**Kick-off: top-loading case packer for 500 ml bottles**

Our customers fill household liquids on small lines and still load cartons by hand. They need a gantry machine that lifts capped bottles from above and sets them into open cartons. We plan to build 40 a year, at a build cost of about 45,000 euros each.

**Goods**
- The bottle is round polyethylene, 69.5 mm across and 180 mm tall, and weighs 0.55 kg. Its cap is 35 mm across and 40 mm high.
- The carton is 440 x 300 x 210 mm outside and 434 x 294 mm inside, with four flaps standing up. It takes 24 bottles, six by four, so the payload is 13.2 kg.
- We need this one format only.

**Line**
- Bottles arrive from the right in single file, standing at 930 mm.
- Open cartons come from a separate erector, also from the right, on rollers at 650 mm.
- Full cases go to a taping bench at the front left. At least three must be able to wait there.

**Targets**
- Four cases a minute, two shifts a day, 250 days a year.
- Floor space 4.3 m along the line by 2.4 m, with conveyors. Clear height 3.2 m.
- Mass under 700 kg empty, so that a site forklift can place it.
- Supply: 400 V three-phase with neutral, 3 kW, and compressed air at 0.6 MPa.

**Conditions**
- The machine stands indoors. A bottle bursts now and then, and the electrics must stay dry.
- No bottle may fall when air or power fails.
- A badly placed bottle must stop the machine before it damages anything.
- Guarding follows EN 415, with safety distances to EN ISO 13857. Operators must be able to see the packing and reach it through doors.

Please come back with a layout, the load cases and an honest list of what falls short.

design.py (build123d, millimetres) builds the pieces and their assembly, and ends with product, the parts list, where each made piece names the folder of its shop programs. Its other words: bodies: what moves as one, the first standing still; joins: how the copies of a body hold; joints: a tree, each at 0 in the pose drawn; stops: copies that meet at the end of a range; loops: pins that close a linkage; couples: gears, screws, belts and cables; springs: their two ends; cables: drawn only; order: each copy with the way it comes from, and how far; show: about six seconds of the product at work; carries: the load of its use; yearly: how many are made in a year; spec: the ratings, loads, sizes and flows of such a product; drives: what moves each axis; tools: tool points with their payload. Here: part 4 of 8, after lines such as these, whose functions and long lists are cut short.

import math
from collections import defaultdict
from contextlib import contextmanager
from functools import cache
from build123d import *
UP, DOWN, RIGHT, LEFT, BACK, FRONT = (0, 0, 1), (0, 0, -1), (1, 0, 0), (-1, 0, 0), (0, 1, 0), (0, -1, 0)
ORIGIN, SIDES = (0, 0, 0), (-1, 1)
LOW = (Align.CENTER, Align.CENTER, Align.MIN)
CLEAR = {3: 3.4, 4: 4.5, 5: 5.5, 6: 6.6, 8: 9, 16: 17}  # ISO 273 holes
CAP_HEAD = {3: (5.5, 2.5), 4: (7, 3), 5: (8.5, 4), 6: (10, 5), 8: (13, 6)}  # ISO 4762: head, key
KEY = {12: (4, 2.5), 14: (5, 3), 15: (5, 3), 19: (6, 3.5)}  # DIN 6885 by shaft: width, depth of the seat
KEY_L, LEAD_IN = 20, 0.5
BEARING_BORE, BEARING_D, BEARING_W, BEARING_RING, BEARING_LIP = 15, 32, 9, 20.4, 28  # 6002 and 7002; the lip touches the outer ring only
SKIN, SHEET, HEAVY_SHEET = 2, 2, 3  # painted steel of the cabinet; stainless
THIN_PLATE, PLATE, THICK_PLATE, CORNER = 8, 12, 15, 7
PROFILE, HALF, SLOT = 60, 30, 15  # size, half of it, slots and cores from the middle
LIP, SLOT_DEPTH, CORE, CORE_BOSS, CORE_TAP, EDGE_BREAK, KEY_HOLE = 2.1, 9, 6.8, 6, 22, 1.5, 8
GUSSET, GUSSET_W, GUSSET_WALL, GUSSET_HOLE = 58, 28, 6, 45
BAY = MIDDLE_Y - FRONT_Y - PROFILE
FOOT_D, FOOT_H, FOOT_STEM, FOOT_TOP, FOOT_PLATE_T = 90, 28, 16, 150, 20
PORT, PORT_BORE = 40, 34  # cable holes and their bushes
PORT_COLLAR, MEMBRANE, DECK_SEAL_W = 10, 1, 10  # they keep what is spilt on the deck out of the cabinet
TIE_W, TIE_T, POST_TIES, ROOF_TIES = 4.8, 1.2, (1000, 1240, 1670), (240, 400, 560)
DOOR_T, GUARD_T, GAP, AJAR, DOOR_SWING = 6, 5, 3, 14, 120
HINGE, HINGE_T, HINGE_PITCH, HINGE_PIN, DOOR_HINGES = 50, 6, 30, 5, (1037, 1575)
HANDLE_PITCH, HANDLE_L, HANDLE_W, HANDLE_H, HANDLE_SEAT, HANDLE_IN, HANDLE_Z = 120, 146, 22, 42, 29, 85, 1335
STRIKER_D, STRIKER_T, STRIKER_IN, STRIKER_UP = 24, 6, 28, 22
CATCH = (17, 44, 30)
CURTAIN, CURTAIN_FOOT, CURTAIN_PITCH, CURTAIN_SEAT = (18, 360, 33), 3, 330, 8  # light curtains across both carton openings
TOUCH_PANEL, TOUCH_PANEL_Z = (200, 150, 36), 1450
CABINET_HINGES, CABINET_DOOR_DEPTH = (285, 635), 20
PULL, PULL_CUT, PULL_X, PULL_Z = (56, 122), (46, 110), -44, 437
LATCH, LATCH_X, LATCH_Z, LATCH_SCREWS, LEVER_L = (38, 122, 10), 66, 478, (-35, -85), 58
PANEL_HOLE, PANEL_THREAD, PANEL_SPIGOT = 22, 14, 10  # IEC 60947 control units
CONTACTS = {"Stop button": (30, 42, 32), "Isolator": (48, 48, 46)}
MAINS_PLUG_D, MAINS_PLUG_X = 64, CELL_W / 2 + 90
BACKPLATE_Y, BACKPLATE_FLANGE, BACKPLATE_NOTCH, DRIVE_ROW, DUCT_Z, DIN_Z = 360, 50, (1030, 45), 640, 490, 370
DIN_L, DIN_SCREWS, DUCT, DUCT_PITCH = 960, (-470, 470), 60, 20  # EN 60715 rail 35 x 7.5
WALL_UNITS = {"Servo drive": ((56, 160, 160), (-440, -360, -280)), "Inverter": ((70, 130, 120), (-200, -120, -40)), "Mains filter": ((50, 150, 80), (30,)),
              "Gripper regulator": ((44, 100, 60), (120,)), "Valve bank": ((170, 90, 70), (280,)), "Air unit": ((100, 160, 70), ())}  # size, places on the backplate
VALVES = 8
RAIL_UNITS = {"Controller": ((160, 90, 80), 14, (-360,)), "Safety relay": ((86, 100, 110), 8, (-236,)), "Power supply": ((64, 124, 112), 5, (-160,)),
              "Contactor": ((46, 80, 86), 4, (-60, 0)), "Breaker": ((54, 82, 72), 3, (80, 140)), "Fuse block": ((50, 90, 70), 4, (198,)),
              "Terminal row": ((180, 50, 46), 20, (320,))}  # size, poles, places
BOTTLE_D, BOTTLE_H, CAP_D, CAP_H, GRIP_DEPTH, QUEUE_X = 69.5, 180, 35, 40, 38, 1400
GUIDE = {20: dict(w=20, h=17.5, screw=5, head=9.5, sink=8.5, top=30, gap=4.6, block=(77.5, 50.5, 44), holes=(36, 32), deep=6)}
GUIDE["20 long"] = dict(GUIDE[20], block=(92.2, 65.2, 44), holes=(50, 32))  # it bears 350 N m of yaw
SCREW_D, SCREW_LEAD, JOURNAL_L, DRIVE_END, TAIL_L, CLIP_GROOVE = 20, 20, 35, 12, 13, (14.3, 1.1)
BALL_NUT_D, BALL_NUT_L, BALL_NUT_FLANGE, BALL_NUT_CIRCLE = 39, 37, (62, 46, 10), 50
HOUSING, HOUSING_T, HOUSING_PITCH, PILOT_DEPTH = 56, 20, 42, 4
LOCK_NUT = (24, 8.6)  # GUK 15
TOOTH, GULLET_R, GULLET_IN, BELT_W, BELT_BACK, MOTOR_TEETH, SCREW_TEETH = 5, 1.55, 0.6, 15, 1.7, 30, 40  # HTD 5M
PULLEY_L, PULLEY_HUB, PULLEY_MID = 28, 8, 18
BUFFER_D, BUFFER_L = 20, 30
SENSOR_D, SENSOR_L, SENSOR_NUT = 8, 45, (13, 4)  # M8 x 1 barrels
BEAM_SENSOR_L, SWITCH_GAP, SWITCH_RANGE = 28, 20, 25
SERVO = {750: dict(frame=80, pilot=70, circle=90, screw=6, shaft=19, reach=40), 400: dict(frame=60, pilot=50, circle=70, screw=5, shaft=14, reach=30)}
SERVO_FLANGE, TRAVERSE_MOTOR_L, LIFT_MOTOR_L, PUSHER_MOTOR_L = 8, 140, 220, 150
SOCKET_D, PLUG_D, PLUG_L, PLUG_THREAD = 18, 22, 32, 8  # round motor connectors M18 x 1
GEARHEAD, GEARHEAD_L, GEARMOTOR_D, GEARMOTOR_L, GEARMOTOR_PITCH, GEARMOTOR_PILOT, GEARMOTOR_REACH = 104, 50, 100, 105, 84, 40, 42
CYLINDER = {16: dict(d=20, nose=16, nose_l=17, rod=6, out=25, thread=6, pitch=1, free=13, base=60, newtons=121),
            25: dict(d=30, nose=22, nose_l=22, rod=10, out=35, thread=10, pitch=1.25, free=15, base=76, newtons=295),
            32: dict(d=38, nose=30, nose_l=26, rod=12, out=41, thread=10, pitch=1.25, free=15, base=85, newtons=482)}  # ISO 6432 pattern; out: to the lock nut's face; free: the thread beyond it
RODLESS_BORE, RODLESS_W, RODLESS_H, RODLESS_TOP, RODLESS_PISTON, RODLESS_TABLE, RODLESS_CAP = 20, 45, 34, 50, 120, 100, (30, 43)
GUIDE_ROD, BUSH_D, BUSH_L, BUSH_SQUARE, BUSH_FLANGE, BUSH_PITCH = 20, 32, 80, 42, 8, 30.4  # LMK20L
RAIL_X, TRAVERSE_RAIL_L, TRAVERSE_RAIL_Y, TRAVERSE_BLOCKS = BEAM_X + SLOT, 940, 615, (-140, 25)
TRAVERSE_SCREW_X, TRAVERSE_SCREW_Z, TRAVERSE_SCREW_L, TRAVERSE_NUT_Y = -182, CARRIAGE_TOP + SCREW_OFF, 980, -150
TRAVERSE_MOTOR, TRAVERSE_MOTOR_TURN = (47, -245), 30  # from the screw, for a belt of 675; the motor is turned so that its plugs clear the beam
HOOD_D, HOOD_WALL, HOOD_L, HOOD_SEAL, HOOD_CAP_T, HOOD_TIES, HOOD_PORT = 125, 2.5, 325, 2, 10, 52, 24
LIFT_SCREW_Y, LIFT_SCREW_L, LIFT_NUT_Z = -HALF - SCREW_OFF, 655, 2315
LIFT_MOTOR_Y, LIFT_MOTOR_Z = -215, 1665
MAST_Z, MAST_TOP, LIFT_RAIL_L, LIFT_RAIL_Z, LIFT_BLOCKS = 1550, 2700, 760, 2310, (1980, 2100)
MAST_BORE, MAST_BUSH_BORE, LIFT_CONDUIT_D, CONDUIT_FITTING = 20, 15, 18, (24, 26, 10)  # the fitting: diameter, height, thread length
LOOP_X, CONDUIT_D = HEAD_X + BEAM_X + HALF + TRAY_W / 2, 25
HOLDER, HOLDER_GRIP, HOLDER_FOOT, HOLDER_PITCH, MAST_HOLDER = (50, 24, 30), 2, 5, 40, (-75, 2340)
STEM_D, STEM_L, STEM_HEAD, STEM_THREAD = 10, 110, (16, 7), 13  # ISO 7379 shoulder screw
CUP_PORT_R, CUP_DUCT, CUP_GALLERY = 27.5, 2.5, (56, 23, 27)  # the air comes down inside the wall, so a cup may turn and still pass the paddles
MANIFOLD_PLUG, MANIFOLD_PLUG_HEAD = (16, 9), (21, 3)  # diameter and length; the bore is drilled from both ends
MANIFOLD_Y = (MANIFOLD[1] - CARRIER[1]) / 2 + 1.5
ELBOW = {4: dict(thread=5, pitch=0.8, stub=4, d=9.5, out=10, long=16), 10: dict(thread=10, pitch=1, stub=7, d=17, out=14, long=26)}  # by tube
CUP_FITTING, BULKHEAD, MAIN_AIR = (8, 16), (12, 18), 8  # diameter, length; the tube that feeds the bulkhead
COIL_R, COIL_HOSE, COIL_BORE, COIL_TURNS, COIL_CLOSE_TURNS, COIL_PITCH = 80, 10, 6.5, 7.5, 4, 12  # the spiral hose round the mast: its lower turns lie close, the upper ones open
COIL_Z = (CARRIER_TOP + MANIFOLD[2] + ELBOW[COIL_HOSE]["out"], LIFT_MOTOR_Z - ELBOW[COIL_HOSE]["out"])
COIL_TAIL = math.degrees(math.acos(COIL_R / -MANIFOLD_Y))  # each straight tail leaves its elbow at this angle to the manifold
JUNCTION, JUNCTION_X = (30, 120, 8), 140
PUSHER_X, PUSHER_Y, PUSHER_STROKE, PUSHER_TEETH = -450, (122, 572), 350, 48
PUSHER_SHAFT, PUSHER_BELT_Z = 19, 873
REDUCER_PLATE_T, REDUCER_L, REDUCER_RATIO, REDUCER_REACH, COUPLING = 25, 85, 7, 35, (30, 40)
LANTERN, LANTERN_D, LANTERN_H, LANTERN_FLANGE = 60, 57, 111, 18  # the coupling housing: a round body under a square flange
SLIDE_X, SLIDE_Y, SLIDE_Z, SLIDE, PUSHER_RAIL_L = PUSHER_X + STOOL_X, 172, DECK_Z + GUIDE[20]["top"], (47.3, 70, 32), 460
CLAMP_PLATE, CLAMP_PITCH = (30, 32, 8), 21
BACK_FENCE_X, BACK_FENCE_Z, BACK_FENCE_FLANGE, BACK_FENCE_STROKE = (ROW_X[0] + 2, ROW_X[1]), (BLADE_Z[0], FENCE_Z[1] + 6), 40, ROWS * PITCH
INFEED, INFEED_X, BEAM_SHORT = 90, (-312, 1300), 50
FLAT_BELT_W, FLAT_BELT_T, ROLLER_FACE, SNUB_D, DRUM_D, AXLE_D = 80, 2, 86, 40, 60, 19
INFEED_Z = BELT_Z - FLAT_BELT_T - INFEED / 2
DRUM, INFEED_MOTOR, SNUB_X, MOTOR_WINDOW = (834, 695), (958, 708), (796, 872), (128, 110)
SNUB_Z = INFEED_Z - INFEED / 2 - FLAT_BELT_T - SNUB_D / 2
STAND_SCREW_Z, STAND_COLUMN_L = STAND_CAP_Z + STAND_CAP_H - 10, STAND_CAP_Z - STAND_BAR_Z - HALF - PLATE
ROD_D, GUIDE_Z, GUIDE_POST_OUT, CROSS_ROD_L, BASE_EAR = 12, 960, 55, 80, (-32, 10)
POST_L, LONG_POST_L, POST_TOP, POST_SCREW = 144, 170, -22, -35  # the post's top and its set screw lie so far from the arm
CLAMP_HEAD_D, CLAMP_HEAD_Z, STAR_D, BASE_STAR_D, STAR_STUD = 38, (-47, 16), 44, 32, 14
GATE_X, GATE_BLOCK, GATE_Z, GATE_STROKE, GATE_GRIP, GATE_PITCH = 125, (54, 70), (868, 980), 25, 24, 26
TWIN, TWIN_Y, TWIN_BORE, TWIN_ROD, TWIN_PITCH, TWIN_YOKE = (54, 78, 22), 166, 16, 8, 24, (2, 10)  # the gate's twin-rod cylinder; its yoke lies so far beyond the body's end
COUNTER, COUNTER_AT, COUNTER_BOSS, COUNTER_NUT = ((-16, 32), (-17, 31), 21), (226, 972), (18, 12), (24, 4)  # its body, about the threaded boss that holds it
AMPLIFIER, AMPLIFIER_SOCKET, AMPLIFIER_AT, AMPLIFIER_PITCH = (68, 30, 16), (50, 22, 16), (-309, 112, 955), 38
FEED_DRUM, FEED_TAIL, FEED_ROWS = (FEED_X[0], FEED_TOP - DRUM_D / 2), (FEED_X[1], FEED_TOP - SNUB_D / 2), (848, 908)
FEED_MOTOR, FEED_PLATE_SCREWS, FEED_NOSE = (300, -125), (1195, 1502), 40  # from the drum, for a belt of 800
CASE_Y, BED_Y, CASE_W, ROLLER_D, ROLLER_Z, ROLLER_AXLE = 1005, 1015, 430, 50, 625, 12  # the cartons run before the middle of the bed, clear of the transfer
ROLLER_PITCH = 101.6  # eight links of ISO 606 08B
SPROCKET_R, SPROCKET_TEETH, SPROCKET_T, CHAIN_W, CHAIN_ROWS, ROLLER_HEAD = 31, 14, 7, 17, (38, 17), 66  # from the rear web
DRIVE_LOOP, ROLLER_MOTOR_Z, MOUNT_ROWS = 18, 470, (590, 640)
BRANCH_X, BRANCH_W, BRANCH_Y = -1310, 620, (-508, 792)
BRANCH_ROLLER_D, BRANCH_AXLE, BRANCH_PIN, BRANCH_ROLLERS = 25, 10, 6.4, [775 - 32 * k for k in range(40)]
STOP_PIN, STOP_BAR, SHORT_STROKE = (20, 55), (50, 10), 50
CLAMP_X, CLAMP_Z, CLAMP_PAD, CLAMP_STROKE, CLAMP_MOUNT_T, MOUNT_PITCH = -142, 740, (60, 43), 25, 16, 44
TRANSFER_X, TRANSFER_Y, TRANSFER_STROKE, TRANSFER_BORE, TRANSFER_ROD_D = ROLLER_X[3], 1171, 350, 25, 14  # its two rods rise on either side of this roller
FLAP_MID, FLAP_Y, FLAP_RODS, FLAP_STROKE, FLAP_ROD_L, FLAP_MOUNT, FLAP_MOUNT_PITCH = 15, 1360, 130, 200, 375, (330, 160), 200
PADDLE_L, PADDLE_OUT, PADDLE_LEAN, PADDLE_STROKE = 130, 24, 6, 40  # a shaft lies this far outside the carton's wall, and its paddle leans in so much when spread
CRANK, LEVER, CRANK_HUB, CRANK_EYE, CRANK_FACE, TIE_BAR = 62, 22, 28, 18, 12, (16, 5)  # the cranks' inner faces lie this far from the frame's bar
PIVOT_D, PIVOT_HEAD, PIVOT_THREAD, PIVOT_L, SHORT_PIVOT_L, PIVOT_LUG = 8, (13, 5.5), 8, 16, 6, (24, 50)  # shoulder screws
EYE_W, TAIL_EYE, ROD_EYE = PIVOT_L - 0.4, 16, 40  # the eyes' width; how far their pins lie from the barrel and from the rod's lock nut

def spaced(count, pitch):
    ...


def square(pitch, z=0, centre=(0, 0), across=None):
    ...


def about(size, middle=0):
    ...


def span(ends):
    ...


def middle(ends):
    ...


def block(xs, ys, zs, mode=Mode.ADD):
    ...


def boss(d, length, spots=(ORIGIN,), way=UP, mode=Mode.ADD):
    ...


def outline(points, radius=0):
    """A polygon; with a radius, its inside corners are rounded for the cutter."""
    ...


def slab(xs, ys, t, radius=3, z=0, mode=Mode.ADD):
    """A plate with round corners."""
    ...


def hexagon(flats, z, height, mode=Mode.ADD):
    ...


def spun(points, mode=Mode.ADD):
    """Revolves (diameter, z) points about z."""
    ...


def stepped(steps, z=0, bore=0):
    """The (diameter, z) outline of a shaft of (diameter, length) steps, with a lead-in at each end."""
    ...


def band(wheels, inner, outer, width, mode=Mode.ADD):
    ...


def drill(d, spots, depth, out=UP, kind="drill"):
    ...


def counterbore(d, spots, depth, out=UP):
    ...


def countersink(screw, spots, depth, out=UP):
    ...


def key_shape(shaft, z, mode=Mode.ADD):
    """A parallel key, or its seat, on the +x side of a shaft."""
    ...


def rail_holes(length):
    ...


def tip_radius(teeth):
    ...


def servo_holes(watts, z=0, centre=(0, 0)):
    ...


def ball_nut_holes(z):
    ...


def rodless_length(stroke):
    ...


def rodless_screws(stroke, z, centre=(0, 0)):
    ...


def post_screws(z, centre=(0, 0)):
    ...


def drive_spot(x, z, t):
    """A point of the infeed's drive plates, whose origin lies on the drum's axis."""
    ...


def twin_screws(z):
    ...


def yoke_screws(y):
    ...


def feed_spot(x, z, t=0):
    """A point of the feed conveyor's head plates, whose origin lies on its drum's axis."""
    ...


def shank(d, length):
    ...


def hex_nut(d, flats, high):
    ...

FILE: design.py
def make_gusset():
    with BuildPart() as gusset:
        extrude(Plane.XZ * outline([(0, 0), (GUSSET, 0), (GUSSET, GUSSET_WALL + 2), (GUSSET_WALL + 2, GUSSET), (0, GUSSET)]), GUSSET_W / 2, both=True)
        block((GUSSET_WALL, GUSSET), about(GUSSET_W - 6), (GUSSET_WALL, GUSSET), Mode.SUBTRACT)
        drill(CLEAR[6], [(GUSSET_HOLE, 0, GUSSET_WALL)], GUSSET_WALL)
        drill(CLEAR[6], [(GUSSET_WALL, 0, GUSSET_HOLE)], GUSSET_WALL, RIGHT)
    return gusset.part


def make_levelling_foot():
    with BuildPart() as foot:
        spun([(0, 0), (FOOT_D, 0), (FOOT_D, FOOT_H - 10), (FOOT_D - 16, FOOT_H - 3), (30, FOOT_H), (FOOT_STEM, FOOT_H), (FOOT_STEM, FOOT_TOP - 1), (FOOT_STEM - 2, FOOT_TOP), (0, FOOT_TOP)])
        hexagon(19, FOOT_H, 10)
    return foot.part


def make_end_cap():
    with BuildPart() as cap:
        slab(about(PROFILE), about(PROFILE), 4)
        boss(CORE - 0.8, 8, square(2 * SLOT)[1:], DOWN)  # these keep it square
        boss(CORE + 0.05, 12, square(2 * SLOT)[:1], DOWN)  # the ribbed peg that holds it, as it sits in its core
    return cap.part


def make_cable_bush(t, d=PORT, bore=PORT_BORE):
    """A rubber grommet for a wall t thick that lies under z = 0."""
    with BuildPart() as bush:
        spun([(bore, 2), (d + 6, 2), (d + 6, 0), (d, 0), (d, -t), (d + 1.4, -t), (d - 1, -t - 3), (bore, -t - 3)])
    return bush.part


def make_deck_bush():
    """Its collar stands above a spill. Each lead pierces the membrane, which closes round it; it is drawn whole"""
    grommet = make_cable_bush(THIN_PLATE)
    with BuildPart() as bush:
        add(grommet)
        spun([(PORT, 0), (PORT, PORT_COLLAR), (0, PORT_COLLAR), (0, PORT_COLLAR - MEMBRANE), (PORT_BORE, PORT_COLLAR - MEMBRANE), (PORT_BORE, 0)])
    return bush.part


def make_deck_seal():
    with BuildPart() as strip:
        block(about(DECK_SEAL_W), about(BAY), (0, THIN_PLATE))
    return strip.part


def make_hood_seal():
    bore, lip = HOOD_D - 2 * HOOD_WALL - 2, HOOD_D - 2.6  # the lip is stretched over the hood
    with BuildPart() as seal:
        spun([(bore, 0), (HOOD_D + 5, 0), (HOOD_D + 5, 12), (lip, 14), (lip, HOOD_SEAL), (bore, HOOD_SEAL)])
    return seal.part


def make_slot_cover():
    half = [(4.8, -0.8), (4.8, 0), (4, 0), (4, LIP), (4.6, LIP), (4, LIP + 2), (3, LIP + 2), (3, 0.2)]
    with BuildPart() as strip:
        extrude(outline(half + [(-x, y) for x, y in half[::-1]]), STAND_COLUMN_L)
    return strip.part


def make_edge_trim():
    """It sits on an edge that lies along x; its lips are drawn free."""
    half = [(2, 2), (3.2, 0.8), (3.2, -9), (SHEET / 2 - 0.15, -9), (SHEET / 2 - 0.15, 0)]
    with BuildPart() as trim:
        extrude(Plane.YZ * outline(half + [(-y, z) for y, z in half[::-1]]), BACKPLATE_NOTCH[0] / 2 - 10, both=True)
    return trim.part


def cable_tie(wide, deep):
    """Drawn tight round a profile and the bundle that lies on its +x side."""
    half = [(-HALF, HALF), (HALF, HALF), (HALF + deep, wide / 2)]
    inside = outline(half + [(x, -y) for x, y in half[::-1]])
    with BuildPart() as tie:
        with BuildSketch():
            add(inside)
            offset(amount=TIE_T)
            with Locations((HALF + deep + 2.5, 0)):
                Rectangle(5, 8)  # the head
            add(inside, mode=Mode.SUBTRACT)
        extrude(amount=TIE_W / 2, both=True)
    return tie.part


def make_post_tie():
    return cable_tie(PROFILE - 2, 15)


def make_roof_tie():
    return cable_tie(32, 39)


def make_conduit_holder(d=CONDUIT_D):
    wide, long, high = HOLDER
    with BuildPart() as holder:
        slab(about(wide), about(long), HOLDER_FOOT)
        block(about(high), about(long), (0, high / 2))
        boss(high, long, [(0, -long / 2, high / 2)], BACK)
        drill(d - HOLDER_GRIP, [(0, long / 2, high / 2)], long, BACK)
        drill(CLEAR[4], [(x, 0, HOLDER_FOOT) for x in about(HOLDER_PITCH)], HOLDER_FOOT)
    return holder.part


def make_conduit_fitting():
    d, high, thread = CONDUIT_FITTING
    with BuildPart() as fitting:
        spun(stepped([(MAST_BORE, thread), (d, high)], -thread))
        hexagon(d + 1, 0, 6)
        boss(MAST_BUSH_BORE + 1, thread + high, [(0, 0, -thread)], mode=Mode.SUBTRACT)
    return fitting.part


# ======== Bought pieces: door fittings

def hinge_leaf(side):
    """The pin lies along z, and the leaf bears on y = HINGE_T."""
    with BuildSketch(Plane.XZ) as plan:
        with Locations((side * HINGE / 4, 0)):
            Rectangle(HINGE / 2, HINGE)
        fillet([v for v in plan.vertices() if abs(v.X) > 1], 4)
    extrude(plan.sketch, -HINGE_T)
    boss(2 * HINGE_T + 0.4, HINGE, [(0, 0, -HINGE / 2)], mode=Mode.SUBTRACT)
    countersink(6, [(side * HINGE_PITCH / 2, 0, z) for z in about(HINGE_PITCH)], HINGE_T, FRONT)


def knuckle(side, zs):
    boss(2 * HINGE_T - 0.2, span(zs), [(0, 0, zs[0])])
    block((0, side * (HINGE_T + 1)), (0, HINGE_T - 0.5), zs)


def make_hinge_frame_leaf():
    lug = Vector(1, 0).rotate(Axis.Z, -DOOR_SWING)
    with BuildPart() as leaf:
        hinge_leaf(-1)
        for zs in ((-HINGE / 2, -HINGE / 4), (HINGE / 4, HINGE / 2)):
            knuckle(-1, zs)
            extrude(Plane.XY.offset(zs[0]) * outline([(0, 0), (-8, 0), (9 * lug.X, 9 * lug.Y)]), span(zs))  # the stop
        boss(HINGE_PIN, HINGE, [(0, 0, -HINGE / 2)])
    return leaf.part


def make_hinge_door_leaf():
    with BuildPart() as leaf:
        hinge_leaf(1)
        knuckle(1, about(HINGE / 2 - 0.2))
        boss(HINGE_PIN + 0.1, HINGE, [(0, 0, -HINGE / 2)], mode=Mode.SUBTRACT)
    return leaf.part


def make_bow_handle():
    with BuildPart() as handle:
        with BuildSketch(Plane.XZ):
            RectangleRounded(HANDLE_L, 2 * HANDLE_H, 24)
            RectangleRounded(2 * HANDLE_PITCH - HANDLE_L + 8, 2 * HANDLE_H - 28, 10, mode=Mode.SUBTRACT)
            Rectangle(HANDLE_L, HANDLE_H, align=(Align.CENTER, Align.MAX), mode=Mode.SUBTRACT)
        extrude(amount=HANDLE_W / 2, both=True)
        fillet([e for e in handle.edges() if abs(e.center().Y) > 1 and e.center().Z > 1], 4)
        drill(CLEAR[6], [(x, 0, HANDLE_H) for x in about(HANDLE_PITCH)], HANDLE_H)
        counterbore(CAP_HEAD[6][0] + 1, [(x, 0, HANDLE_H) for x in about(HANDLE_PITCH)], HANDLE_H - HANDLE_SEAT)
    return handle.part


def make_striker():
    with BuildPart() as disc:
        spun(stepped([(STRIKER_D, STRIKER_T)], bore=5))
    return disc.part


def make_switch_actuator():
    return make_striker()


def make_door_catch():
    """Its magnet looks along +x."""
    deep, long, high = CATCH
    with BuildPart() as catch:
        slab((SLOT - DOOR_T - STRIKER_T - deep, SLOT - DOOR_T - STRIKER_T), about(long), high, 2)
        slab(about(14), about(long), 6, 2)
        drill(CLEAR[6], [(0, y, high) for y in about(long - 16)], high)
        counterbore(10.6, [(0, y, high) for y in about(long - 16)], high - 6)
    return catch.part


def make_door_switch():
    return make_door_catch()


def make_recessed_pull():
    with BuildPart() as pull:
        slab(about(PULL[0]), about(PULL[1]), 3, 5)
        slab(about(PULL_CUT[0] - 0.4), about(PULL_CUT[1] - 0.4), -16)
        for s in SIDES:  # barbs
            x = s * (PULL_CUT[0] / 2 - 0.3)
            extrude(Plane.XZ * outline([(x, -SKIN), (x + s * 0.8, -SKIN), (x, -SKIN - 4)]), 15, both=True)
        slab(about(PULL_CUT[0] - 3.4), about(PULL_CUT[1] - 3.4), -17, 2, z=3, mode=Mode.SUBTRACT)
    return pull.part


def make_pot_magnet():
    with BuildPart() as magnet:
        boss(20, CABINET_DOOR_DEPTH - SKIN)
        boss(4, 10, mode=Mode.SUBTRACT)
    return magnet.part


CAM_DEPTH = CABINET_DOOR_DEPTH + SHEET + 0.8


def make_latch_case():
    wide, long, high = LATCH
    with BuildPart() as case:
        slab(about(wide), (22 - long, 22), high, 5)
        slab(about(wide - 16), (32 - long, -20), -3, z=high, mode=Mode.SUBTRACT)
        boss(PANEL_HOLE, CAM_DEPTH - 0.1, way=DOWN)
        boss(12.1, high + CAM_DEPTH, [(0, 0, high)], DOWN, Mode.SUBTRACT)
        boss(4, 6, [(0, y, 0) for y in LATCH_SCREWS], mode=Mode.SUBTRACT)
    return case.part


def make_latch_lever():
    high = LATCH[2]
    with BuildPart() as lever:
        spun(stepped([(12, CAM_DEPTH + high + 0.1), (28, 26)], -CAM_DEPTH))
        slab((0, LEVER_L), about(20), 10, 6, z=high + 15)
        block(about(8), about(8), (-CAM_DEPTH - 2.8, -CAM_DEPTH))
        boss(5, 14, [(0, 0, -CAM_DEPTH - 3)], mode=Mode.SUBTRACT)
    return lever.part


def make_latch_cam():
    with BuildPart() as cam:
        slab((14 - LATCH_X, 10), about(20), -3, 6, z=-CAM_DEPTH)
        block(about(8.1), about(8.1), (-CAM_DEPTH - 3, -CAM_DEPTH), Mode.SUBTRACT)
    return cam.part


# ======== Bought pieces: guides, screws, bearings and belts

def rail_section(size, play):
    w, h = GUIDE[size]["w"] / 2 + play, GUIDE[size]["h"]
    half = [(w, -play), (w, 0.45 * h), (0.73 * w, 0.58 * h), (0.73 * w, 0.68 * h), (w, 0.8 * h), (w, h + play)]
    return Plane.YZ * outline(half + [(-y, z) for y, z in half[::-1]])


def guide_rail(size, length):
    g = GUIDE[size]
    with BuildPart() as rail:
        extrude(rail_section(size, 0), length / 2, both=True)
        with Locations(*[(x, 0, g["h"]) for x in rail_holes(length)]):
            CounterBoreHole(CLEAR[g["screw"]] / 2, g["head"] / 2, g["sink"])
    return rail.part


def guide_block(size):
    g = GUIDE[size]
    long, steel, wide = g["block"]
    with BuildPart() as runner:
        block(about(steel), about(wide), (g["gap"], g["top"]))
        block(about(long), about(wide - 1.5), (g["gap"], g["top"] - 1.2))  # end caps and wipers
        extrude(rail_section(size, 0.08), long / 2, both=True, mode=Mode.SUBTRACT)
        boss(g["screw"], g["deep"], square(g["holes"][0], g["top"], across=g["holes"][1]), DOWN, Mode.SUBTRACT)
    return runner.part


def make_traverse_rail():
    return guide_rail(20, TRAVERSE_RAIL_L)


def make_lift_rail():
    return guide_rail(20, LIFT_RAIL_L)


def make_pusher_rail():
    return guide_rail(20, PUSHER_RAIL_L)


def make_traverse_block():
    return guide_block(20)


def make_lift_block():
    return guide_block(20)


def make_pusher_block():
    return guide_block("20 long")


SCREW_KEY_Z = -JOURNAL_L - PULLEY_L / 2


def ball_screw(length):
    with BuildPart() as screw:
        spun(stepped([(DRIVE_END, PULLEY_L), (BEARING_BORE, JOURNAL_L), (SCREW_D, length), (BEARING_BORE, BEARING_W), CLIP_GROOVE, (BEARING_BORE, TAIL_L - BEARING_W - CLIP_GROOVE[1])], -JOURNAL_L - PULLEY_L))
        key_shape(DRIVE_END, SCREW_KEY_Z, Mode.SUBTRACT)
    return screw.part


def make_traverse_screw():
    return ball_screw(TRAVERSE_SCREW_L)


def make_lift_screw():
    return ball_screw(LIFT_SCREW_L)


def make_traverse_nut():
    d, flats, t = BALL_NUT_FLANGE
    with BuildPart() as nut:
        spun(stepped([(d, t), (BALL_NUT_D - 0.03, BALL_NUT_L)], -t, SCREW_D + 0.1))
        block(about(d), about(flats), (-t, BALL_NUT_L), Mode.INTERSECT)
        drill(CLEAR[5], ball_nut_holes(0), t)
    return nut.part


def make_lift_nut():
    return make_traverse_nut()


def ring(face, parting):
    """One ring of a bearing, from its seating face to where the two part; the ridge between them is the row of balls."""
    with BuildPart() as part:
        spun([(face, 0), (face, BEARING_W), (parting, BEARING_W), (parting, BEARING_W - 2.5), (parting + 3, BEARING_W / 2), (parting, 2.5), (parting, 0)])
    return part.part


def make_bearing_inner():
    return ring(BEARING_BORE, BEARING_RING)


def make_bearing_outer():
    return ring(BEARING_D, BEARING_RING + 0.1)


def make_thrust_inner():
    return make_bearing_inner()


def make_thrust_outer():
    return make_bearing_outer()


def make_lock_nut():
    d, high = LOCK_NUT
    with BuildPart() as nut:
        spun([(BEARING_BORE, 0), (BEARING_RING - 1, 0), (d, 2), (d, high), (BEARING_BORE, high)])
        with Locations((0, 0, high)), PolarLocations(d / 2, 4):
            Box(4, 4, high, mode=Mode.SUBTRACT)
    return nut.part


def make_circlip():
    with BuildPart() as clip:
        boss(BEARING_RING - 1, 1)
        boss(CLIP_GROOVE[0], 1, mode=Mode.SUBTRACT)
        block((0, BEARING_RING), about(2), (0, 1), Mode.SUBTRACT)
    return clip.part


def make_buffer():
    with BuildPart() as buffer:
        spun([(0, BUFFER_L), (BUFFER_D - 4, BUFFER_L), (BUFFER_D, BUFFER_L - 6), (BUFFER_D, 0), *shank(6, 8)])
    return buffer.part


def keyway(bore, length, screw_z, reach):
    """A hub's bore, keyway and the thread of the set screw over it."""
    width, sunk = KEY[bore]
    boss(bore + 0.03, length, mode=Mode.SUBTRACT)
    block((0, bore / 2 - sunk + width + 0.3), about(width + 0.03), (0, length), Mode.SUBTRACT)
    boss(5, reach, [(0, 0, screw_z)], RIGHT, Mode.SUBTRACT)


def timing_pulley(teeth, bore, hub=PULLEY_HUB):
    r = tip_radius(teeth)
    with BuildPart() as pulley:
        with BuildSketch(Plane.XY.offset(hub)):
            Circle(r)
            with PolarLocations(r - GULLET_IN, teeth):
                Circle(GULLET_R, mode=Mode.SUBTRACT)
        extrude(amount=PULLEY_L - hub)
        boss(round(2 * r + 5), 1.5, [(0, 0, hub), (0, 0, PULLEY_L - 1.5)])
        boss(round(1.5 * r), PULLEY_HUB)
        keyway(bore, PULLEY_L, PULLEY_MID, r)
    return pulley.part


def make_motor_pulley():
    return timing_pulley(MOTOR_TEETH, SERVO[750]["shaft"])


def make_screw_pulley():
    return timing_pulley(SCREW_TEETH, DRIVE_END)


def make_pusher_pulley():
    return timing_pulley(PUSHER_TEETH, PUSHER_SHAFT, 0)


def make_infeed_pulley():
    return timing_pulley(MOTOR_TEETH, BEARING_BORE)


def make_belt_clamp():
    long, wide, t = CLAMP_PLATE
    with BuildPart() as plate:
        block(about(long), about(wide), (0, t))
        boss(2 * GULLET_R, wide, [(x, -wide / 2, GULLET_IN) for x in spaced(long // TOOTH, TOOTH)], BACK, Mode.SUBTRACT)
        drill(CLEAR[4], [(0, y, t) for y in about(CLAMP_PITCH)], t)
    return plate.part


def timing_belt(first, second, to):
    with BuildPart() as belt:
        band([(0, 0, tip_radius(first)), (*to, tip_radius(second))], 0, BELT_BACK, BELT_W)  # its back without the teeth
    return belt.part


def make_traverse_belt():
    return timing_belt(SCREW_TEETH, MOTOR_TEETH, TRAVERSE_MOTOR)


def make_lift_belt():
    return timing_belt(SCREW_TEETH, MOTOR_TEETH, (0, LIFT_MOTOR_Y - LIFT_SCREW_Y))


def make_pusher_belt():
    return timing_belt(PUSHER_TEETH, PUSHER_TEETH, (0, span(PUSHER_Y)))


def make_drum_belt():
    return timing_belt(MOTOR_TEETH, MOTOR_TEETH, drive_spot(*INFEED_MOTOR, 0)[:2])


def make_infeed_belt():
    snub = -SNUB_D / 2 - FLAT_BELT_T
    wheels = [(INFEED_X[0], INFEED_Z, INFEED / 2), (SNUB_X[0], SNUB_Z, snub), (*DRUM, DRUM_D / 2), (SNUB_X[1], SNUB_Z, snub), (INFEED_X[1], INFEED_Z, INFEED / 2)]
    with BuildPart() as belt:
        band([drive_spot(*wheel) for wheel in wheels], 0, FLAT_BELT_T, FLAT_BELT_W)
    return belt.part


def make_feed_drum_belt():
    return timing_belt(MOTOR_TEETH, MOTOR_TEETH, FEED_MOTOR)


def make_feed_belt():
    with BuildPart() as belt:
        band([(0, 0, DRUM_D / 2), feed_spot(*FEED_TAIL, SNUB_D / 2)], 0, FLAT_BELT_T, FLAT_BELT_W)
    return belt.part


def chain(centres):
    wheels = [(x, y, SPROCKET_R) for x, y in centres]
    with BuildPart() as loop:
        band(wheels, -8, 3.5, CHAIN_W)  # the envelope of its links
        band(wheels, -9, 0, SPROCKET_T + 0.75, Mode.SUBTRACT)
    return loop.part


def make_chain_loop():
    return chain([(0, 0), (ROLLER_PITCH, 0)])


def make_drive_chain():
    return chain([(0, 0), (ROLLER_PITCH / 2, ROLLER_MOTOR_Z - ROLLER_Z), (ROLLER_PITCH, 0)])


def sprocket_teeth(z):
    with BuildSketch(Plane.XY.offset(z)) as sketch:
        Circle(SPROCKET_R)
        with PolarLocations(SPROCKET_R - 2, SPROCKET_TEETH):
            Circle(4.7, mode=Mode.SUBTRACT)
    extrude(sketch.sketch, SPROCKET_T / 2, both=True)


def make_drive_sprocket():
    with BuildPart() as wheel:
        sprocket_teeth(PULLEY_L - SPROCKET_T / 2)
        boss(40, PULLEY_L)
        keyway(BEARING_BORE, PULLEY_L, 5, 20)
    return wheel.part


def roller_tube(start, end, d=ROLLER_D, axle=ROLLER_AXLE):
    """Roller parts run along z from the outer face of the rear channel."""
    with BuildPart() as tube:
        spun(stepped([(d, end - start)], start, axle + 0.1))
        boss(d - 3, end - start - 24, [(0, 0, start + 12)], mode=Mode.SUBTRACT)
    return tube.part


def spindle_steps(width, axle):
    return [(axle + 4, 4.9), (axle, width - 2 * HEAVY_SHEET - 9.8), (axle + 4, 4.9)]


def roller_spindle(width, d=ROLLER_AXLE, bolt=8):
    with BuildPart() as axle:
        spun(stepped(spindle_steps(width, d), HEAVY_SHEET))
        boss(bolt, 18, [(0, 0, HEAVY_SHEET), (0, 0, width - HEAVY_SHEET - 18)], mode=Mode.SUBTRACT)
    return axle.part


def make_roller():
    return roller_tube(ROLLER_HEAD, CASE_W - 8)


def make_roller_head():
    with BuildPart() as head:
        spun(stepped([(40, ROLLER_HEAD - 26), (ROLLER_D, 18)], 8))
        for z in CHAIN_ROWS:
            sprocket_teeth(z)
        boss(ROLLER_AXLE + 0.1, ROLLER_HEAD, mode=Mode.SUBTRACT)
    return head.part


def make_roller_spindle():
    return roller_spindle(CASE_W)


def make_branch_roller():
    return roller_tube(8, BRANCH_W - 8, BRANCH_ROLLER_D, BRANCH_AXLE)


def make_branch_spindle():
    return roller_spindle(BRANCH_W, BRANCH_AXLE, 6)


def make_plain_spindle():
    """Its pins lie in the channels' holes."""
    pin = (BRANCH_PIN, HEAVY_SHEET + LEAD_IN)
    with BuildPart() as axle:
        spun(stepped([pin, *spindle_steps(BRANCH_W, BRANCH_AXLE), pin], -LEAD_IN))
    return axle.part


def make_ball_bush():
    with BuildPart() as bush:
        slab(about(BUSH_SQUARE), about(BUSH_SQUARE), BUSH_FLANGE, 6)
        boss(BUSH_D, BUSH_L)
        boss(GUIDE_ROD + 0.06, BUSH_L, mode=Mode.SUBTRACT)
        drill(CLEAR[5], square(BUSH_PITCH, BUSH_FLANGE), BUSH_FLANGE)
    return bush.part


def make_bracket_base():
    """It bears on z = 0; the post passes along y."""
    with BuildPart() as base:
        slab((BASE_EAR[0] - 14, 14), about(26), BASE_EAR[1], 10)
        slab(about(28), about(26), GUIDE_POST_OUT + 16, 8)
        drill(CLEAR[6], [(BASE_EAR[0], 0, BASE_EAR[1])], BASE_EAR[1])
        drill(ROD_D + 0.1, [(0, 13, GUIDE_POST_OUT)], 26, BACK)
        boss(6, 16, [(0, 0, GUIDE_POST_OUT)], mode=Mode.SUBTRACT)
    return base.part


def make_bracket_head():
    """Its origin lies on the arm's axis."""
    low, high = CLAMP_HEAD_Z
    with BuildPart() as head:
        spun([(0, low), (CLAMP_HEAD_D, low), (CLAMP_HEAD_D, high - 8), (CLAMP_HEAD_D - 14, high), (0, high)])
        boss(ROD_D + 0.1, POST_TOP - low, [(0, 0, low)], mode=Mode.SUBTRACT)
        drill(ROD_D + 0.1, [(0, CLAMP_HEAD_D, 0)], 2 * CLAMP_HEAD_D, BACK)
        boss(8, high, mode=Mode.SUBTRACT)
        boss(6, CLAMP_HEAD_D, [(0, 0, POST_SCREW)], BACK, Mode.SUBTRACT)
    return head.part


def star_knob(d, thread):
    with BuildPart() as knob:
        spun(stepped([(thread, STAR_STUD), (2 * thread + 2, 12)]))
        with BuildSketch(Plane.XY.offset(STAR_STUD + 10)) as star:
            Circle(d / 2)
            with PolarLocations(d / 2 + 2, 6):
                Circle(thread - 1, mode=Mode.SUBTRACT)
            fillet(star.vertices(), 2)
        extrude(amount=12)
    return knob.part


def make_star_knob():
    return star_knob(STAR_D, 8)


def make_base_knob():
    return star_knob(BASE_STAR_D, 6)


# ======== Bought pieces: motors and cylinders

def servo_sockets(watts, length):
    """Where the power and the encoder plug go in."""
    return [(SERVO[watts]["frame"] / 2 + 12, 0, z - length) for z in (62, 20)]

def servo_stator(watts, length):
    """The flange's face lies on z = 0, and the shaft points up."""
    s = SERVO[watts]
    frame = s["frame"]
    with BuildPart() as motor:
        slab(about(frame), about(frame), 36 - length, 4)
        for z in (-24, -84):  # seams of the end shields
            block(about(frame), about(frame), about(1, z), Mode.SUBTRACT)
        slab(about(frame - 4), about(frame - 4), -length, 8)  # encoder cap
        with Locations(*square(s["circle"] / math.sqrt(2) + 8, -SERVO_FLANGE)):  # room for the screws and their driver
            Box(20, 20, length, align=(Align.CENTER, Align.CENTER, Align.MAX), mode=Mode.SUBTRACT)
        block(about(frame / 3), (-frame / 2 - 0.5, 0), about(frame * 0.65, -0.65 * length))  # rating plate
        boss(s["pilot"] - 0.03, 3)
        boss(SOCKET_D, 16, servo_sockets(watts, length), LEFT)
        drill(CLEAR[s["screw"]], servo_holes(watts), SERVO_FLANGE)
        spun(stepped([(s["shaft"] + 0.1, 12.1), (frame / 2 + 1, 50.2), (s["shaft"] + 0.1, 24)], -80.2), Mode.SUBTRACT)
    return motor.part


def servo_rotor(watts, key=True):
    s = SERVO[watts]
    with BuildPart() as rotor:
        spun(stepped([(s["shaft"], 12), (s["frame"] / 2, 50), (s["shaft"], 18 + s["reach"])], -80))
        if key:
            key_shape(s["shaft"], s["reach"] - KEY_L / 2 - 2)
    return rotor.part


def make_traverse_motor():
    return servo_stator(750, TRAVERSE_MOTOR_L)


def make_motor_plug():
    """The end of its socket lies on z = 0."""
    with BuildPart() as plug:
        spun(stepped([(PLUG_D, PLUG_L - 10), (PLUG_D - 6, 10)], -PLUG_THREAD))
        boss(SOCKET_D, PLUG_THREAD, way=DOWN, mode=Mode.SUBTRACT)
    return plug.part


def make_traverse_rotor():
    return servo_rotor(750)


def make_lift_motor():
    return servo_stator(750, LIFT_MOTOR_L)


def make_lift_rotor():
    return servo_rotor(750)


def make_pusher_motor():
    return servo_stator(400, PUSHER_MOTOR_L)


def make_pusher_rotor():
    return servo_rotor(400, key=False)


def make_reducer_case():
    s = SERVO[400]
    with BuildPart() as case:
        boss(s["frame"] - 2, REDUCER_L)
        slab(about(LANTERN), about(LANTERN), 12, 4)
        slab(about(s["frame"]), about(s["frame"]), -30, 4, z=REDUCER_L)
        boss(s["pilot"] - 0.02, PILOT_DEPTH, way=DOWN)
        drill(CLEAR[5], servo_holes(400, REDUCER_L), REDUCER_L)
        spun(stepped([(s["shaft"] + 0.1, 19.9), (44.1, 25.6), (36.1, 10.6), (28.1, REDUCER_L - 55.1), (s["pilot"], 5)], -5), Mode.SUBTRACT)
    return case.part


def make_reducer_output():
    with BuildPart() as carrier:
        spun(stepped([(SERVO[400]["shaft"], REDUCER_REACH + 15), (44, 25)], -REDUCER_REACH))
    return carrier.part


def make_reducer_input():
    with BuildPart() as sun:
        spun(stepped([(36, 10.4), (28, REDUCER_L - 56)], 40.6))
        boss(SERVO[400]["shaft"], SERVO[400]["reach"] + 1, [(0, 0, REDUCER_L)], DOWN, Mode.SUBTRACT)
    return sun.part


def make_jaw_coupling():
    d, long = COUPLING
    with BuildPart() as coupling:
        spun(stepped([(d, long / 2 - 2), (d - 2, 4), (d, long / 2 - 2)], -long / 2, SERVO[400]["shaft"]))
    return coupling.part


GEARMOTOR_SOCKET = (0, -GEARMOTOR_D / 2 - 10, -GEARHEAD_L - 20)


def make_gearmotor():
    with BuildPart() as motor:
        slab(about(GEARHEAD), about(GEARHEAD), -GEARHEAD_L, 6)
        spun([(0, 0), (GEARMOTOR_D, 0), (GEARMOTOR_D, 6 - GEARMOTOR_L), (GEARMOTOR_D - 12, -GEARMOTOR_L), (64, -GEARMOTOR_L), (60, 2 - GEARMOTOR_L), (0, 2 - GEARMOTOR_L)])
        boss(GEARMOTOR_PILOT - 0.03, 5)
        boss(16, 14, [GEARMOTOR_SOCKET], BACK)
        boss(8, 16, square(GEARMOTOR_PITCH), DOWN, Mode.SUBTRACT)
        spun(stepped([(50.2, 20.2), (BEARING_BORE + 0.1, 24)], -35.1), Mode.SUBTRACT)
    return motor.part


def make_gearmotor_shaft():
    with BuildPart() as shaft:
        spun(stepped([(50, 20), (BEARING_BORE, 15 + GEARMOTOR_REACH)], -35))
        key_shape(BEARING_BORE, GEARMOTOR_REACH - KEY_L / 2 - 2)
    return shaft.part


def cylinder_ports(bore, stroke):
    c = CYLINDER[bore]
    return [(c["d"] / 2 + 14, 0, z) for z in (-9, 9 - c["base"] - stroke)]


def cylinder_barrel(bore, stroke):
    """The nose's shoulder lies on z = 0; with its two push-in fittings and reed switches."""
    c = CYLINDER[bore]
    long = c["base"] + stroke
    with BuildPart() as barrel:
        spun(stepped([(c["d"], 18), (bore + 2, long - 36), (c["d"], 18), (c["nose"], c["nose_l"])], -long))
        boss(11, 17, cylinder_ports(bore, stroke), LEFT)
        for z in (-30, 30 - long):
            block((-bore / 2 - 7, -bore / 2), about(6), about(20, z))
        boss(bore, stroke + 12, [(0, 0, -stroke - 36)], mode=Mode.SUBTRACT)
        boss(c["rod"] + 0.06, c["nose_l"] + 24, [(0, 0, -24)], mode=Mode.SUBTRACT)
    return barrel.part


def cylinder_rod(bore, stroke):
    """Piston and rod, drawn in, with the lock nut on its thread."""
    c = CYLINDER[bore]
    with BuildPart() as rod:
        boss(bore - 0.06, 12, [(0, 0, -stroke - 36)])
        boss(c["rod"], stroke + 24 + c["out"], [(0, 0, -stroke - 24)])
        hexagon(1.65 * c["thread"], c["out"], -c["thread"] / 2)
        boss(c["thread"], c["free"], [(0, 0, c["out"])])
    return rod.part


TWIN_PORTS = [(TWIN[0] / 2 + 12, y, TWIN[2] - 7) for y in (-28, 12 - TWIN[1])]
TWIN_REEDS = [(TWIN[0] / 2 + 4, y, 4) for y in about(GATE_STROKE, -TWIN[1] / 2)]


def make_gate_cylinder():
    """A flat body with two bores along y, its push-in fittings and reed switches; it stands on z = 0, and the rods leave at y = 0."""
    wide, long, high = TWIN
    with BuildPart() as body:
        block(about(wide), (-long, 0), (0, high))
        fillet(body.edges().filter_by(Axis.Y), 1)
        for d, start, length in ((TWIN_BORE, -long, 2), (TWIN_BORE, 12 - long, GATE_STROKE + 12), (TWIN_ROD + 0.06, 12 - long, long)):
            boss(d, length, [(x, start, high / 2) for x in about(TWIN_PITCH)], BACK, Mode.SUBTRACT)
        boss(11, 12, TWIN_PORTS, LEFT)
        for x, y, z in TWIN_REEDS:
            block((wide / 2, x), about(20, y), about(4, z))
        drill(CLEAR[4], twin_screws(high), high)
    return body.part


def make_gate_piston():
    """Both pistons and rods, drawn in, and the yoke that joins them."""
    wide, long, high = TWIN
    with BuildPart() as rods:
        block(about(wide), TWIN_YOKE, (1, high - 1))
        for d, length in ((TWIN_BORE - 0.06, 12), (TWIN_ROD, long - 12 + TWIN_YOKE[0])):
            boss(d, length, [(x, 12 - long, high / 2) for x in about(TWIN_PITCH)], BACK)
        boss(4, span(TWIN_YOKE), yoke_screws(TWIN_YOKE[0]), BACK, Mode.SUBTRACT)
    return rods.part


def make_clamp_cylinder():
    return cylinder_barrel(16, CLAMP_STROKE)


def make_clamp_piston():
    return cylinder_rod(16, CLAMP_STROKE)


def make_carton_cylinder():
    return cylinder_barrel(25, SHORT_STROKE)


def make_carton_piston():
    return cylinder_rod(25, SHORT_STROKE)


def make_flap_cylinder():
    return cylinder_barrel(32, FLAP_STROKE)


def make_flap_piston():
    return cylinder_rod(32, FLAP_STROKE)


def pivot_eye(z, reach):
    """A tongue about a pin along x at this height; it reaches so far along z."""
    with BuildSketch(Plane.YZ) as tongue:
        with Locations((0, z + reach / 2)):
            Rectangle(CRANK_EYE, abs(reach))
        with Locations((0, z)):
            Circle(CRANK_EYE / 2 + 2)
            Circle(PIVOT_D / 2, mode=Mode.SUBTRACT)
    extrude(tongue.sketch, EYE_W / 2, both=True)


def make_paddle_cylinder():
    barrel = cylinder_barrel(25, PADDLE_STROKE)
    with BuildPart() as case:
        add(barrel)
        pivot_eye(-CYLINDER[25]["base"] - PADDLE_STROKE - TAIL_EYE, TAIL_EYE)
    return case.part


def make_paddle_piston():
    return cylinder_rod(25, PADDLE_STROKE)


def make_rod_eye():
    with BuildPart() as eye:
        pivot_eye(ROD_EYE, -ROD_EYE)
        boss(CYLINDER[25]["thread"], ROD_EYE / 2, mode=Mode.SUBTRACT)
    return eye.part


def make_pivot_screw(length=PIVOT_L):
    """Its shoulder seats on z = 0."""
    with BuildPart() as screw:
        spun(stepped([(6, PIVOT_THREAD), (PIVOT_D - 0.05, length), PIVOT_HEAD], -PIVOT_THREAD))
        hexagon(4, length + PIVOT_HEAD[1], -3.3, Mode.SUBTRACT)
    return screw.part


def rodless_ports(stroke):
    return [(RODLESS_W / 2 + 14, (rodless_length(stroke) - RODLESS_CAP[0]) / 2 + 6, z) for z in (14, 30)]


def rodless_reeds(stroke):
    return [(RODLESS_W / 2 + 6, y, 14) for y in about(stroke)]


def rodless_barrel(bore, stroke):
    """A slotted barrel along y, with its end caps, push-in fittings and reed switches."""
    (cap, high), inside = RODLESS_CAP, stroke + RODLESS_PISTON
    with BuildPart() as barrel:
        block(about(RODLESS_W), about(inside), (0, RODLESS_H))
        boss(bore, inside, [(0, -inside / 2, RODLESS_H / 2)], BACK, Mode.SUBTRACT)
        block(about(6), about(inside), (RODLESS_H / 2, RODLESS_H), Mode.SUBTRACT)  # without its sealing band
        for y in about(inside + cap):
            block(about(RODLESS_W), about(cap, y), (0, high))
        boss(11, 14, rodless_ports(stroke), LEFT)
        for x, y, z in rodless_reeds(stroke):
            block((RODLESS_W / 2, x), about(20, y), about(6, z))
        drill(CLEAR[5], rodless_screws(stroke, high), high)
    return barrel.part


def rodless_carriage(bore):
    """Piston, yoke and the table that slides on the barrel."""
    with BuildPart() as carriage:
        block(about(RODLESS_W + 6), about(RODLESS_TABLE), (RODLESS_H - 10, RODLESS_TOP))
        block(about(RODLESS_W + 0.1), about(RODLESS_TABLE), (0, RODLESS_H + 0.05), Mode.SUBTRACT)
        block(about(5.9), about(RODLESS_TABLE), (RODLESS_H / 2, RODLESS_TOP))
        boss(bore - 0.06, RODLESS_PISTON, [(0, -RODLESS_PISTON / 2, RODLESS_H / 2)], BACK)
        boss(6, 14, post_screws(RODLESS_TOP), DOWN, Mode.SUBTRACT)
    return carriage.part


def make_fence_cylinder():
    return rodless_barrel(RODLESS_BORE, BACK_FENCE_STROKE)


def make_fence_carriage():
    return rodless_carriage(RODLESS_BORE)


def make_transfer_cylinder():
    return rodless_barrel(TRANSFER_BORE, TRANSFER_STROKE)


def make_transfer_carriage():
    return rodless_carriage(TRANSFER_BORE)


# ======== Bought pieces: head fittings, sensors and controls

def make_gripper_stem():
    with BuildPart() as screw:
        spun(stepped([(8, STEM_THREAD), (STEM_D - 0.05, STEM_L), STEM_HEAD], -STEM_L - STEM_THREAD))
        hexagon(5, STEM_HEAD[1], -4, Mode.SUBTRACT)
    return screw.part


def push_in_elbow(tube):
    """Its thread points down, and the tube leaves along +x."""
    e = ELBOW[tube]
    with BuildPart() as elbow:
        boss(e["thread"], e["stub"], way=DOWN)
        hexagon(e["d"] - 1.5, 0, 4)
        block(about(e["d"] - 1), about(e["d"] - 1), (4, e["out"] + e["d"] / 2 - 0.5))
        boss(e["d"], e["long"], [(0, 0, e["out"])], RIGHT)
        boss(tube * 0.6, e["stub"] + e["out"], [(0, 0, -e["stub"])], mode=Mode.SUBTRACT)
        boss(tube, e["long"] + tube / 2, [(-tube / 2, 0, e["out"])], RIGHT, Mode.SUBTRACT)
    return elbow.part


def make_cup_elbow():
    return push_in_elbow(4)


def make_cup_fitting():
    e, (d, high) = ELBOW[4], CUP_FITTING
    with BuildPart() as fitting:
        spun(stepped([(e["thread"], e["stub"]), (d, high)], -e["stub"], CUP_DUCT))
        boss(4, high - 3, [(0, 0, 3)], mode=Mode.SUBTRACT)
    return fitting.part


def make_inlet_elbow():
    return push_in_elbow(COIL_HOSE)


def make_bulkhead_elbow():
    """A second tube is pushed into its threaded stem."""
    (d, long), elbow = BULKHEAD, push_in_elbow(COIL_HOSE)
    with BuildPart() as union:
        add(elbow)
        boss(d, long, way=DOWN)
        for bore, deep in ((MAIN_AIR, long), (COIL_BORE, long + ELBOW[COIL_HOSE]["out"])):
            boss(bore, deep, [(0, 0, -long)], mode=Mode.SUBTRACT)
    return union.part


def make_spiral_hose():
    """It winds about z in half turns, from the manifold's elbow on z = 0 up to the carriage's."""
    close = COIL_CLOSE_TURNS * COIL_PITCH
    open_pitch = (span(COIL_Z) - close) / (COIL_TURNS - COIL_CLOSE_TURNS)
    laps = [k / 2 for k in range(round(2 * COIL_TURNS) + 1)]
    coil = [Vector(0, -COIL_R, max(lap * COIL_PITCH, close + (lap - COIL_CLOSE_TURNS) * open_pitch)).rotate(Axis.Z, COIL_TAIL + 360 * lap) for lap in laps]
    start, end = Vector(0, MANIFOLD_Y, 0), Vector(0, MANIFOLD_Y, span(COIL_Z))
    with BuildPart() as hose:
        with BuildLine() as path:
            run = Line(start, coil[0])
            for spot in [*coil[1:], Vector(0, -COIL_R, end.Z).rotate(Axis.Z, -COIL_TAIL)]:
                run = TangentArc(run @ 1, spot, tangent=run % 1)
            Line(run @ 1, end)
        with BuildSketch(Plane(start, x_dir=UP, z_dir=coil[0] - start)):
            Circle(COIL_HOSE / 2)
            Circle(COIL_BORE / 2, mode=Mode.SUBTRACT)
        sweep(path=path.wire())
    return hose.part


def make_manifold_plug():
    with BuildPart() as plug:
        spun(stepped([MANIFOLD_PLUG, MANIFOLD_PLUG_HEAD], -MANIFOLD_PLUG[1]))
        hexagon(8, MANIFOLD_PLUG_HEAD[1], -6, Mode.SUBTRACT)
    return plug.part


def barrel_sensor(length):
    """Its face lies on z = 0 and looks down."""
    with BuildPart() as sensor:
        spun(stepped([(SENSOR_D, length)]))
    return sensor.part


def make_limit_switch():
    return barrel_sensor(SENSOR_L)


def make_photo_eye():
    return barrel_sensor(BEAM_SENSOR_L)


def make_beam_sender():
    return barrel_sensor(BEAM_SENSOR_L)


def make_beam_receiver():
    return barrel_sensor(BEAM_SENSOR_L)


def make_curtain_sender():
    """It stands on two feet on z = 0, and looks along z."""
    wide, long, high = CURTAIN
    with BuildPart() as bar:
        slab(about(wide), about(long), high - CURTAIN_FOOT, 2, CURTAIN_FOOT)
        boss(wide - 2, CURTAIN_FOOT, [(0, y, 0) for y in about(CURTAIN_PITCH)])
        slab(about(wide - 8), about(CURTAIN_PITCH - 20), -1, 2, high, Mode.SUBTRACT)  # window
        drill(CLEAR[6], [(0, y, high) for y in about(CURTAIN_PITCH)], high)
        counterbore(CAP_HEAD[6][0] + 1, [(0, y, high) for y in about(CURTAIN_PITCH)], high - CURTAIN_SEAT)
    return bar.part


def make_curtain_receiver():
    return make_curtain_sender()


def make_junction_box():
    wide, long, high = JUNCTION
    with BuildPart() as box:
        slab(about(wide), about(long), high, 5)
        boss(9, 4, [(x, y, high) for x in about(14) for y in spaced(4, 14)])
        drill(CLEAR[4], [(0, y, high) for y in about(long - 12)], high)
    return box.part


def make_bottle_counter():
    """Its back lies on z = 0, and it looks down z, over the front guide."""
    xs, ys, deep = COUNTER
    with BuildPart() as sensor:
        slab(xs, ys, -deep)
        boss(*COUNTER_BOSS)
        boss(12, 1, [(middle(xs), ys[1] - 12, -deep)], DOWN)  # lens
    return sensor.part


def make_counter_nut():
    return hex_nut(COUNTER_BOSS[0], *COUNTER_NUT)


def amplifier_plug(mode):
    wide, high, deep = AMPLIFIER_SOCKET
    block(about(wide / 2), (0, high / 2), about(deep / 2, deep / 2), mode)


def make_amplifier_socket():
    wide, high, deep = AMPLIFIER_SOCKET
    with BuildPart() as socket:
        slab(about(wide), about(high), deep, 2)
        amplifier_plug(Mode.SUBTRACT)
        drill(CLEAR[3], [(x, 0, deep) for x in about(AMPLIFIER_PITCH)], deep)
    return socket.part


def make_sensor_amplifier():
    """It stands in its socket, about whose middle it is drawn."""
    wide, high, deep = AMPLIFIER
    y = (AMPLIFIER_SOCKET[1] + high) / 2
    with BuildPart() as box:
        slab(about(wide), about(high, y), deep)
        amplifier_plug(Mode.ADD)
        slab(about(wide - 12), about(8, y - 4), -1, 1, z=deep, mode=Mode.SUBTRACT)  # display
        boss(6, 1.5, [(x, y + 8, deep) for x in spaced(3, 14)])  # lamp and keys
    return box.part


def make_stop_button():
    with BuildPart() as button:
        spun([*stepped([(20, PANEL_SPIGOT), (PANEL_HOLE, PANEL_THREAD)], -PANEL_THREAD - PANEL_SPIGOT)[:-3], (PANEL_HOLE, 0), (30, 0), (30, 16), (60, 18), (60, 34), (44, 40), (0, 41)])
    return button.part


def make_isolator():
    with BuildPart() as switch:
        spun(stepped([(20, PANEL_SPIGOT), (PANEL_HOLE, PANEL_THREAD), (48, 10)], -PANEL_THREAD - PANEL_SPIGOT))
        slab(about(12), about(46), 14, 4, z=10)
    return switch.part


def contact_block(name):
    """It latches on its operator behind the panel nut."""
    wide, high, deep = CONTACTS[name]
    with BuildPart() as contacts:
        slab(about(wide), about(high), -deep, z=-PANEL_THREAD)
        boss(20, PANEL_SPIGOT, [(0, 0, -PANEL_THREAD)], DOWN, Mode.SUBTRACT)
    return contacts.part


def make_stop_button_contacts():
    return contact_block("Stop button")


def make_isolator_contacts():
    return contact_block("Isolator")


def make_cable_gland():
    with BuildPart() as gland:
        spun(stepped([(PANEL_HOLE, PANEL_THREAD), (25, 22)], -PANEL_THREAD))
        hexagon(27, 0, 5)
        boss(12, PANEL_THREAD + 22, [(0, 0, -PANEL_THREAD)], mode=Mode.SUBTRACT)
    return gland.part


def make_mains_plug():
    with BuildPart() as plug:
        spun(stepped([(34, 25), (52, 60), (MAINS_PLUG_D, 12), (56, 37)]))
        boss(50, 36, [(0, 0, 98)], mode=Mode.SUBTRACT)
        with Locations((0, 0, 98)), PolarLocations(13.25, 5):  # IEC 60309 pins
            Cylinder(2.5, 34, align=LOW)
    return plug.part


def make_touch_panel():
    """Its two lugs lie on x = 0."""
    wide, high, deep = TOUCH_PANEL
    with BuildPart() as panel:
        slab((-SLOT, wide - SLOT), about(high), deep, 6)
        slab(about(24), about(high + 44), 3)
        slab((5, wide - 35), about(high - 50), -1, z=deep, mode=Mode.SUBTRACT)
        drill(CLEAR[6], [(0, y, 3) for y in about(high + 22)], 3)
    return panel.part


def wall_foot(name):
    wide, high, deep = WALL_UNITS[name][0]
    slab(about(wide), about(high + 30), 2)
    drill(CLEAR[4], [(0, y, 2) for y in about(high + 16)], 2)
    return wide, high, deep


def drive_case(name):
    with BuildPart() as case:
        wide, high, deep = wall_foot(name)
        block(about(wide), about(high), (2, deep))
        with Locations((0, 0, 16)), GridLocations(8, 0, int(wide // 8) - 1, 1):  # heat sink
            Box(4, high, 20, mode=Mode.SUBTRACT)
        block(about(wide - 20), about(16, high / 2 - 18), (deep - 1, deep), Mode.SUBTRACT)  # display
        with Locations((0, -15, deep)), GridLocations(wide / 2, high / 3, 2, 2):  # keyed plugs
            Box(12, high / 4, 10, align=LOW)
    return case.part


def make_servo_drive():
    return drive_case("Servo drive")


def make_inverter():
    return drive_case("Inverter")


def make_mains_filter():
    with BuildPart() as case:
        wide, high, deep = wall_foot("Mains filter")
        slab(about(wide), about(high), deep)
    return case.part


def make_valve_bank():
    with BuildPart() as bank:
        wide, high, deep = wall_foot("Valve bank")
        block(about(wide), about(high), (2, deep - 20))
        with Locations((0, 0, deep - 20)), GridLocations(20, 0, VALVES, 1):
            Box(18, high - 10, 20, align=LOW)
    return bank.part


def air_service(name, count):
    with BuildPart() as unit:
        wide, high, deep = wall_foot(name)
        block(about(wide), about(40), (2, deep - 6))
        boss(36, high, [(x, -high / 2, 32) for x in spaced(count, 50)], BACK)  # knobs and bowls
        boss(38, 12, [(spaced(count, 50)[0], 0, deep - 6)])  # gauge
    return unit.part


def make_gripper_regulator():
    return air_service("Gripper regulator", 1)


def make_air_unit():
    return air_service("Air unit", 2)


def make_din_rail():
    half = [(13.5, 0), (13.5, 6.5), (17.5, 6.5), (17.5, 7.5), (12.5, 7.5), (12.5, 1)]
    with BuildPart() as rail:
        extrude(Plane.YZ * outline(half + [(-y, z) for y, z in half[::-1]]), DIN_L / 2, both=True)
        drill(CLEAR[4], [(x, 0, 1) for x in DIN_SCREWS], 1)
    return rail.part


def make_wiring_duct():
    with BuildPart() as duct:
        block(about(DIN_L), about(DUCT), (0, DUCT))
        block(about(DIN_L), about(DUCT - 4), (2, DUCT - 2), Mode.SUBTRACT)
        with Locations((0, 0, 12)), GridLocations(DUCT_PITCH, 0, DIN_L // DUCT_PITCH - 1, 1):
            Box(DUCT_PITCH / 2, DUCT, DUCT - 18, align=LOW, mode=Mode.SUBTRACT)
        drill(CLEAR[4], [(x, 0, 2) for x in DIN_SCREWS], 2)
        drill(14, [(x, 0, DUCT) for x in DIN_SCREWS], 2)
    return duct.part


def rail_unit(name):
    """A unit that clips on the DIN rail, whose foot lies on z = 0."""
    (wide, high, deep), poles, _ = RAIL_UNITS[name]
    with BuildPart() as case:
        block(about(wide), about(high), (3, deep - 4))
        block(about(wide), about(high / 2), (3, deep + 8))
        block(about(wide), about(35), (6.5, 7.5), Mode.SUBTRACT)
        block(about(wide), about(33.6), (3, 6.5), Mode.SUBTRACT)
        block(about(wide), (-21, -19), (3, 24), Mode.SUBTRACT)  # these slits free the latch
        block(about(wide), (-17.5, -16.5), (7, 24), Mode.SUBTRACT)
        boss(5, 4, [(x, y, deep - 4) for x in spaced(poles, wide / poles) for y in about(0.75 * high)], DOWN, Mode.SUBTRACT)  # terminal screws
    return case.part


def make_controller():
    return rail_unit("Controller")


def make_safety_relay():
    return rail_unit("Safety relay")


def make_power_supply():
    return rail_unit("Power supply")


def make_contactor():
    return rail_unit("Contactor")


def make_breaker():
    return rail_unit("Breaker")


def make_fuse_block():
    return rail_unit("Fuse block")


def make_terminal_row():
    return rail_unit("Terminal row")


# ======== What the packer works on

def make_bottle():
    r, neck, shoulder = BOTTLE_D / 2, BOTTLE_H - CAP_H, BOTTLE_H - CAP_H - 30
    with BuildPart() as bottle:
        with BuildSketch(Plane.XZ):
            with BuildLine():
                Polyline((CAP_D / 2 - 2, neck), (CAP_D / 2 + 1, neck), (CAP_D / 2 - 1, BOTTLE_H - 2), (CAP_D / 2 - 3, BOTTLE_H), (0, BOTTLE_H), (0, 0), (r - 5, 0))
                TangentArc((r - 5, 0), (r, 5), tangent=(1, 0))
                Line((r, 5), (r, shoulder))
                TangentArc((r, shoulder), (CAP_D / 2 - 2, neck), tangent=(0, 1))
            make_face()
        revolve(axis=Axis.Z)
    return bottle.part
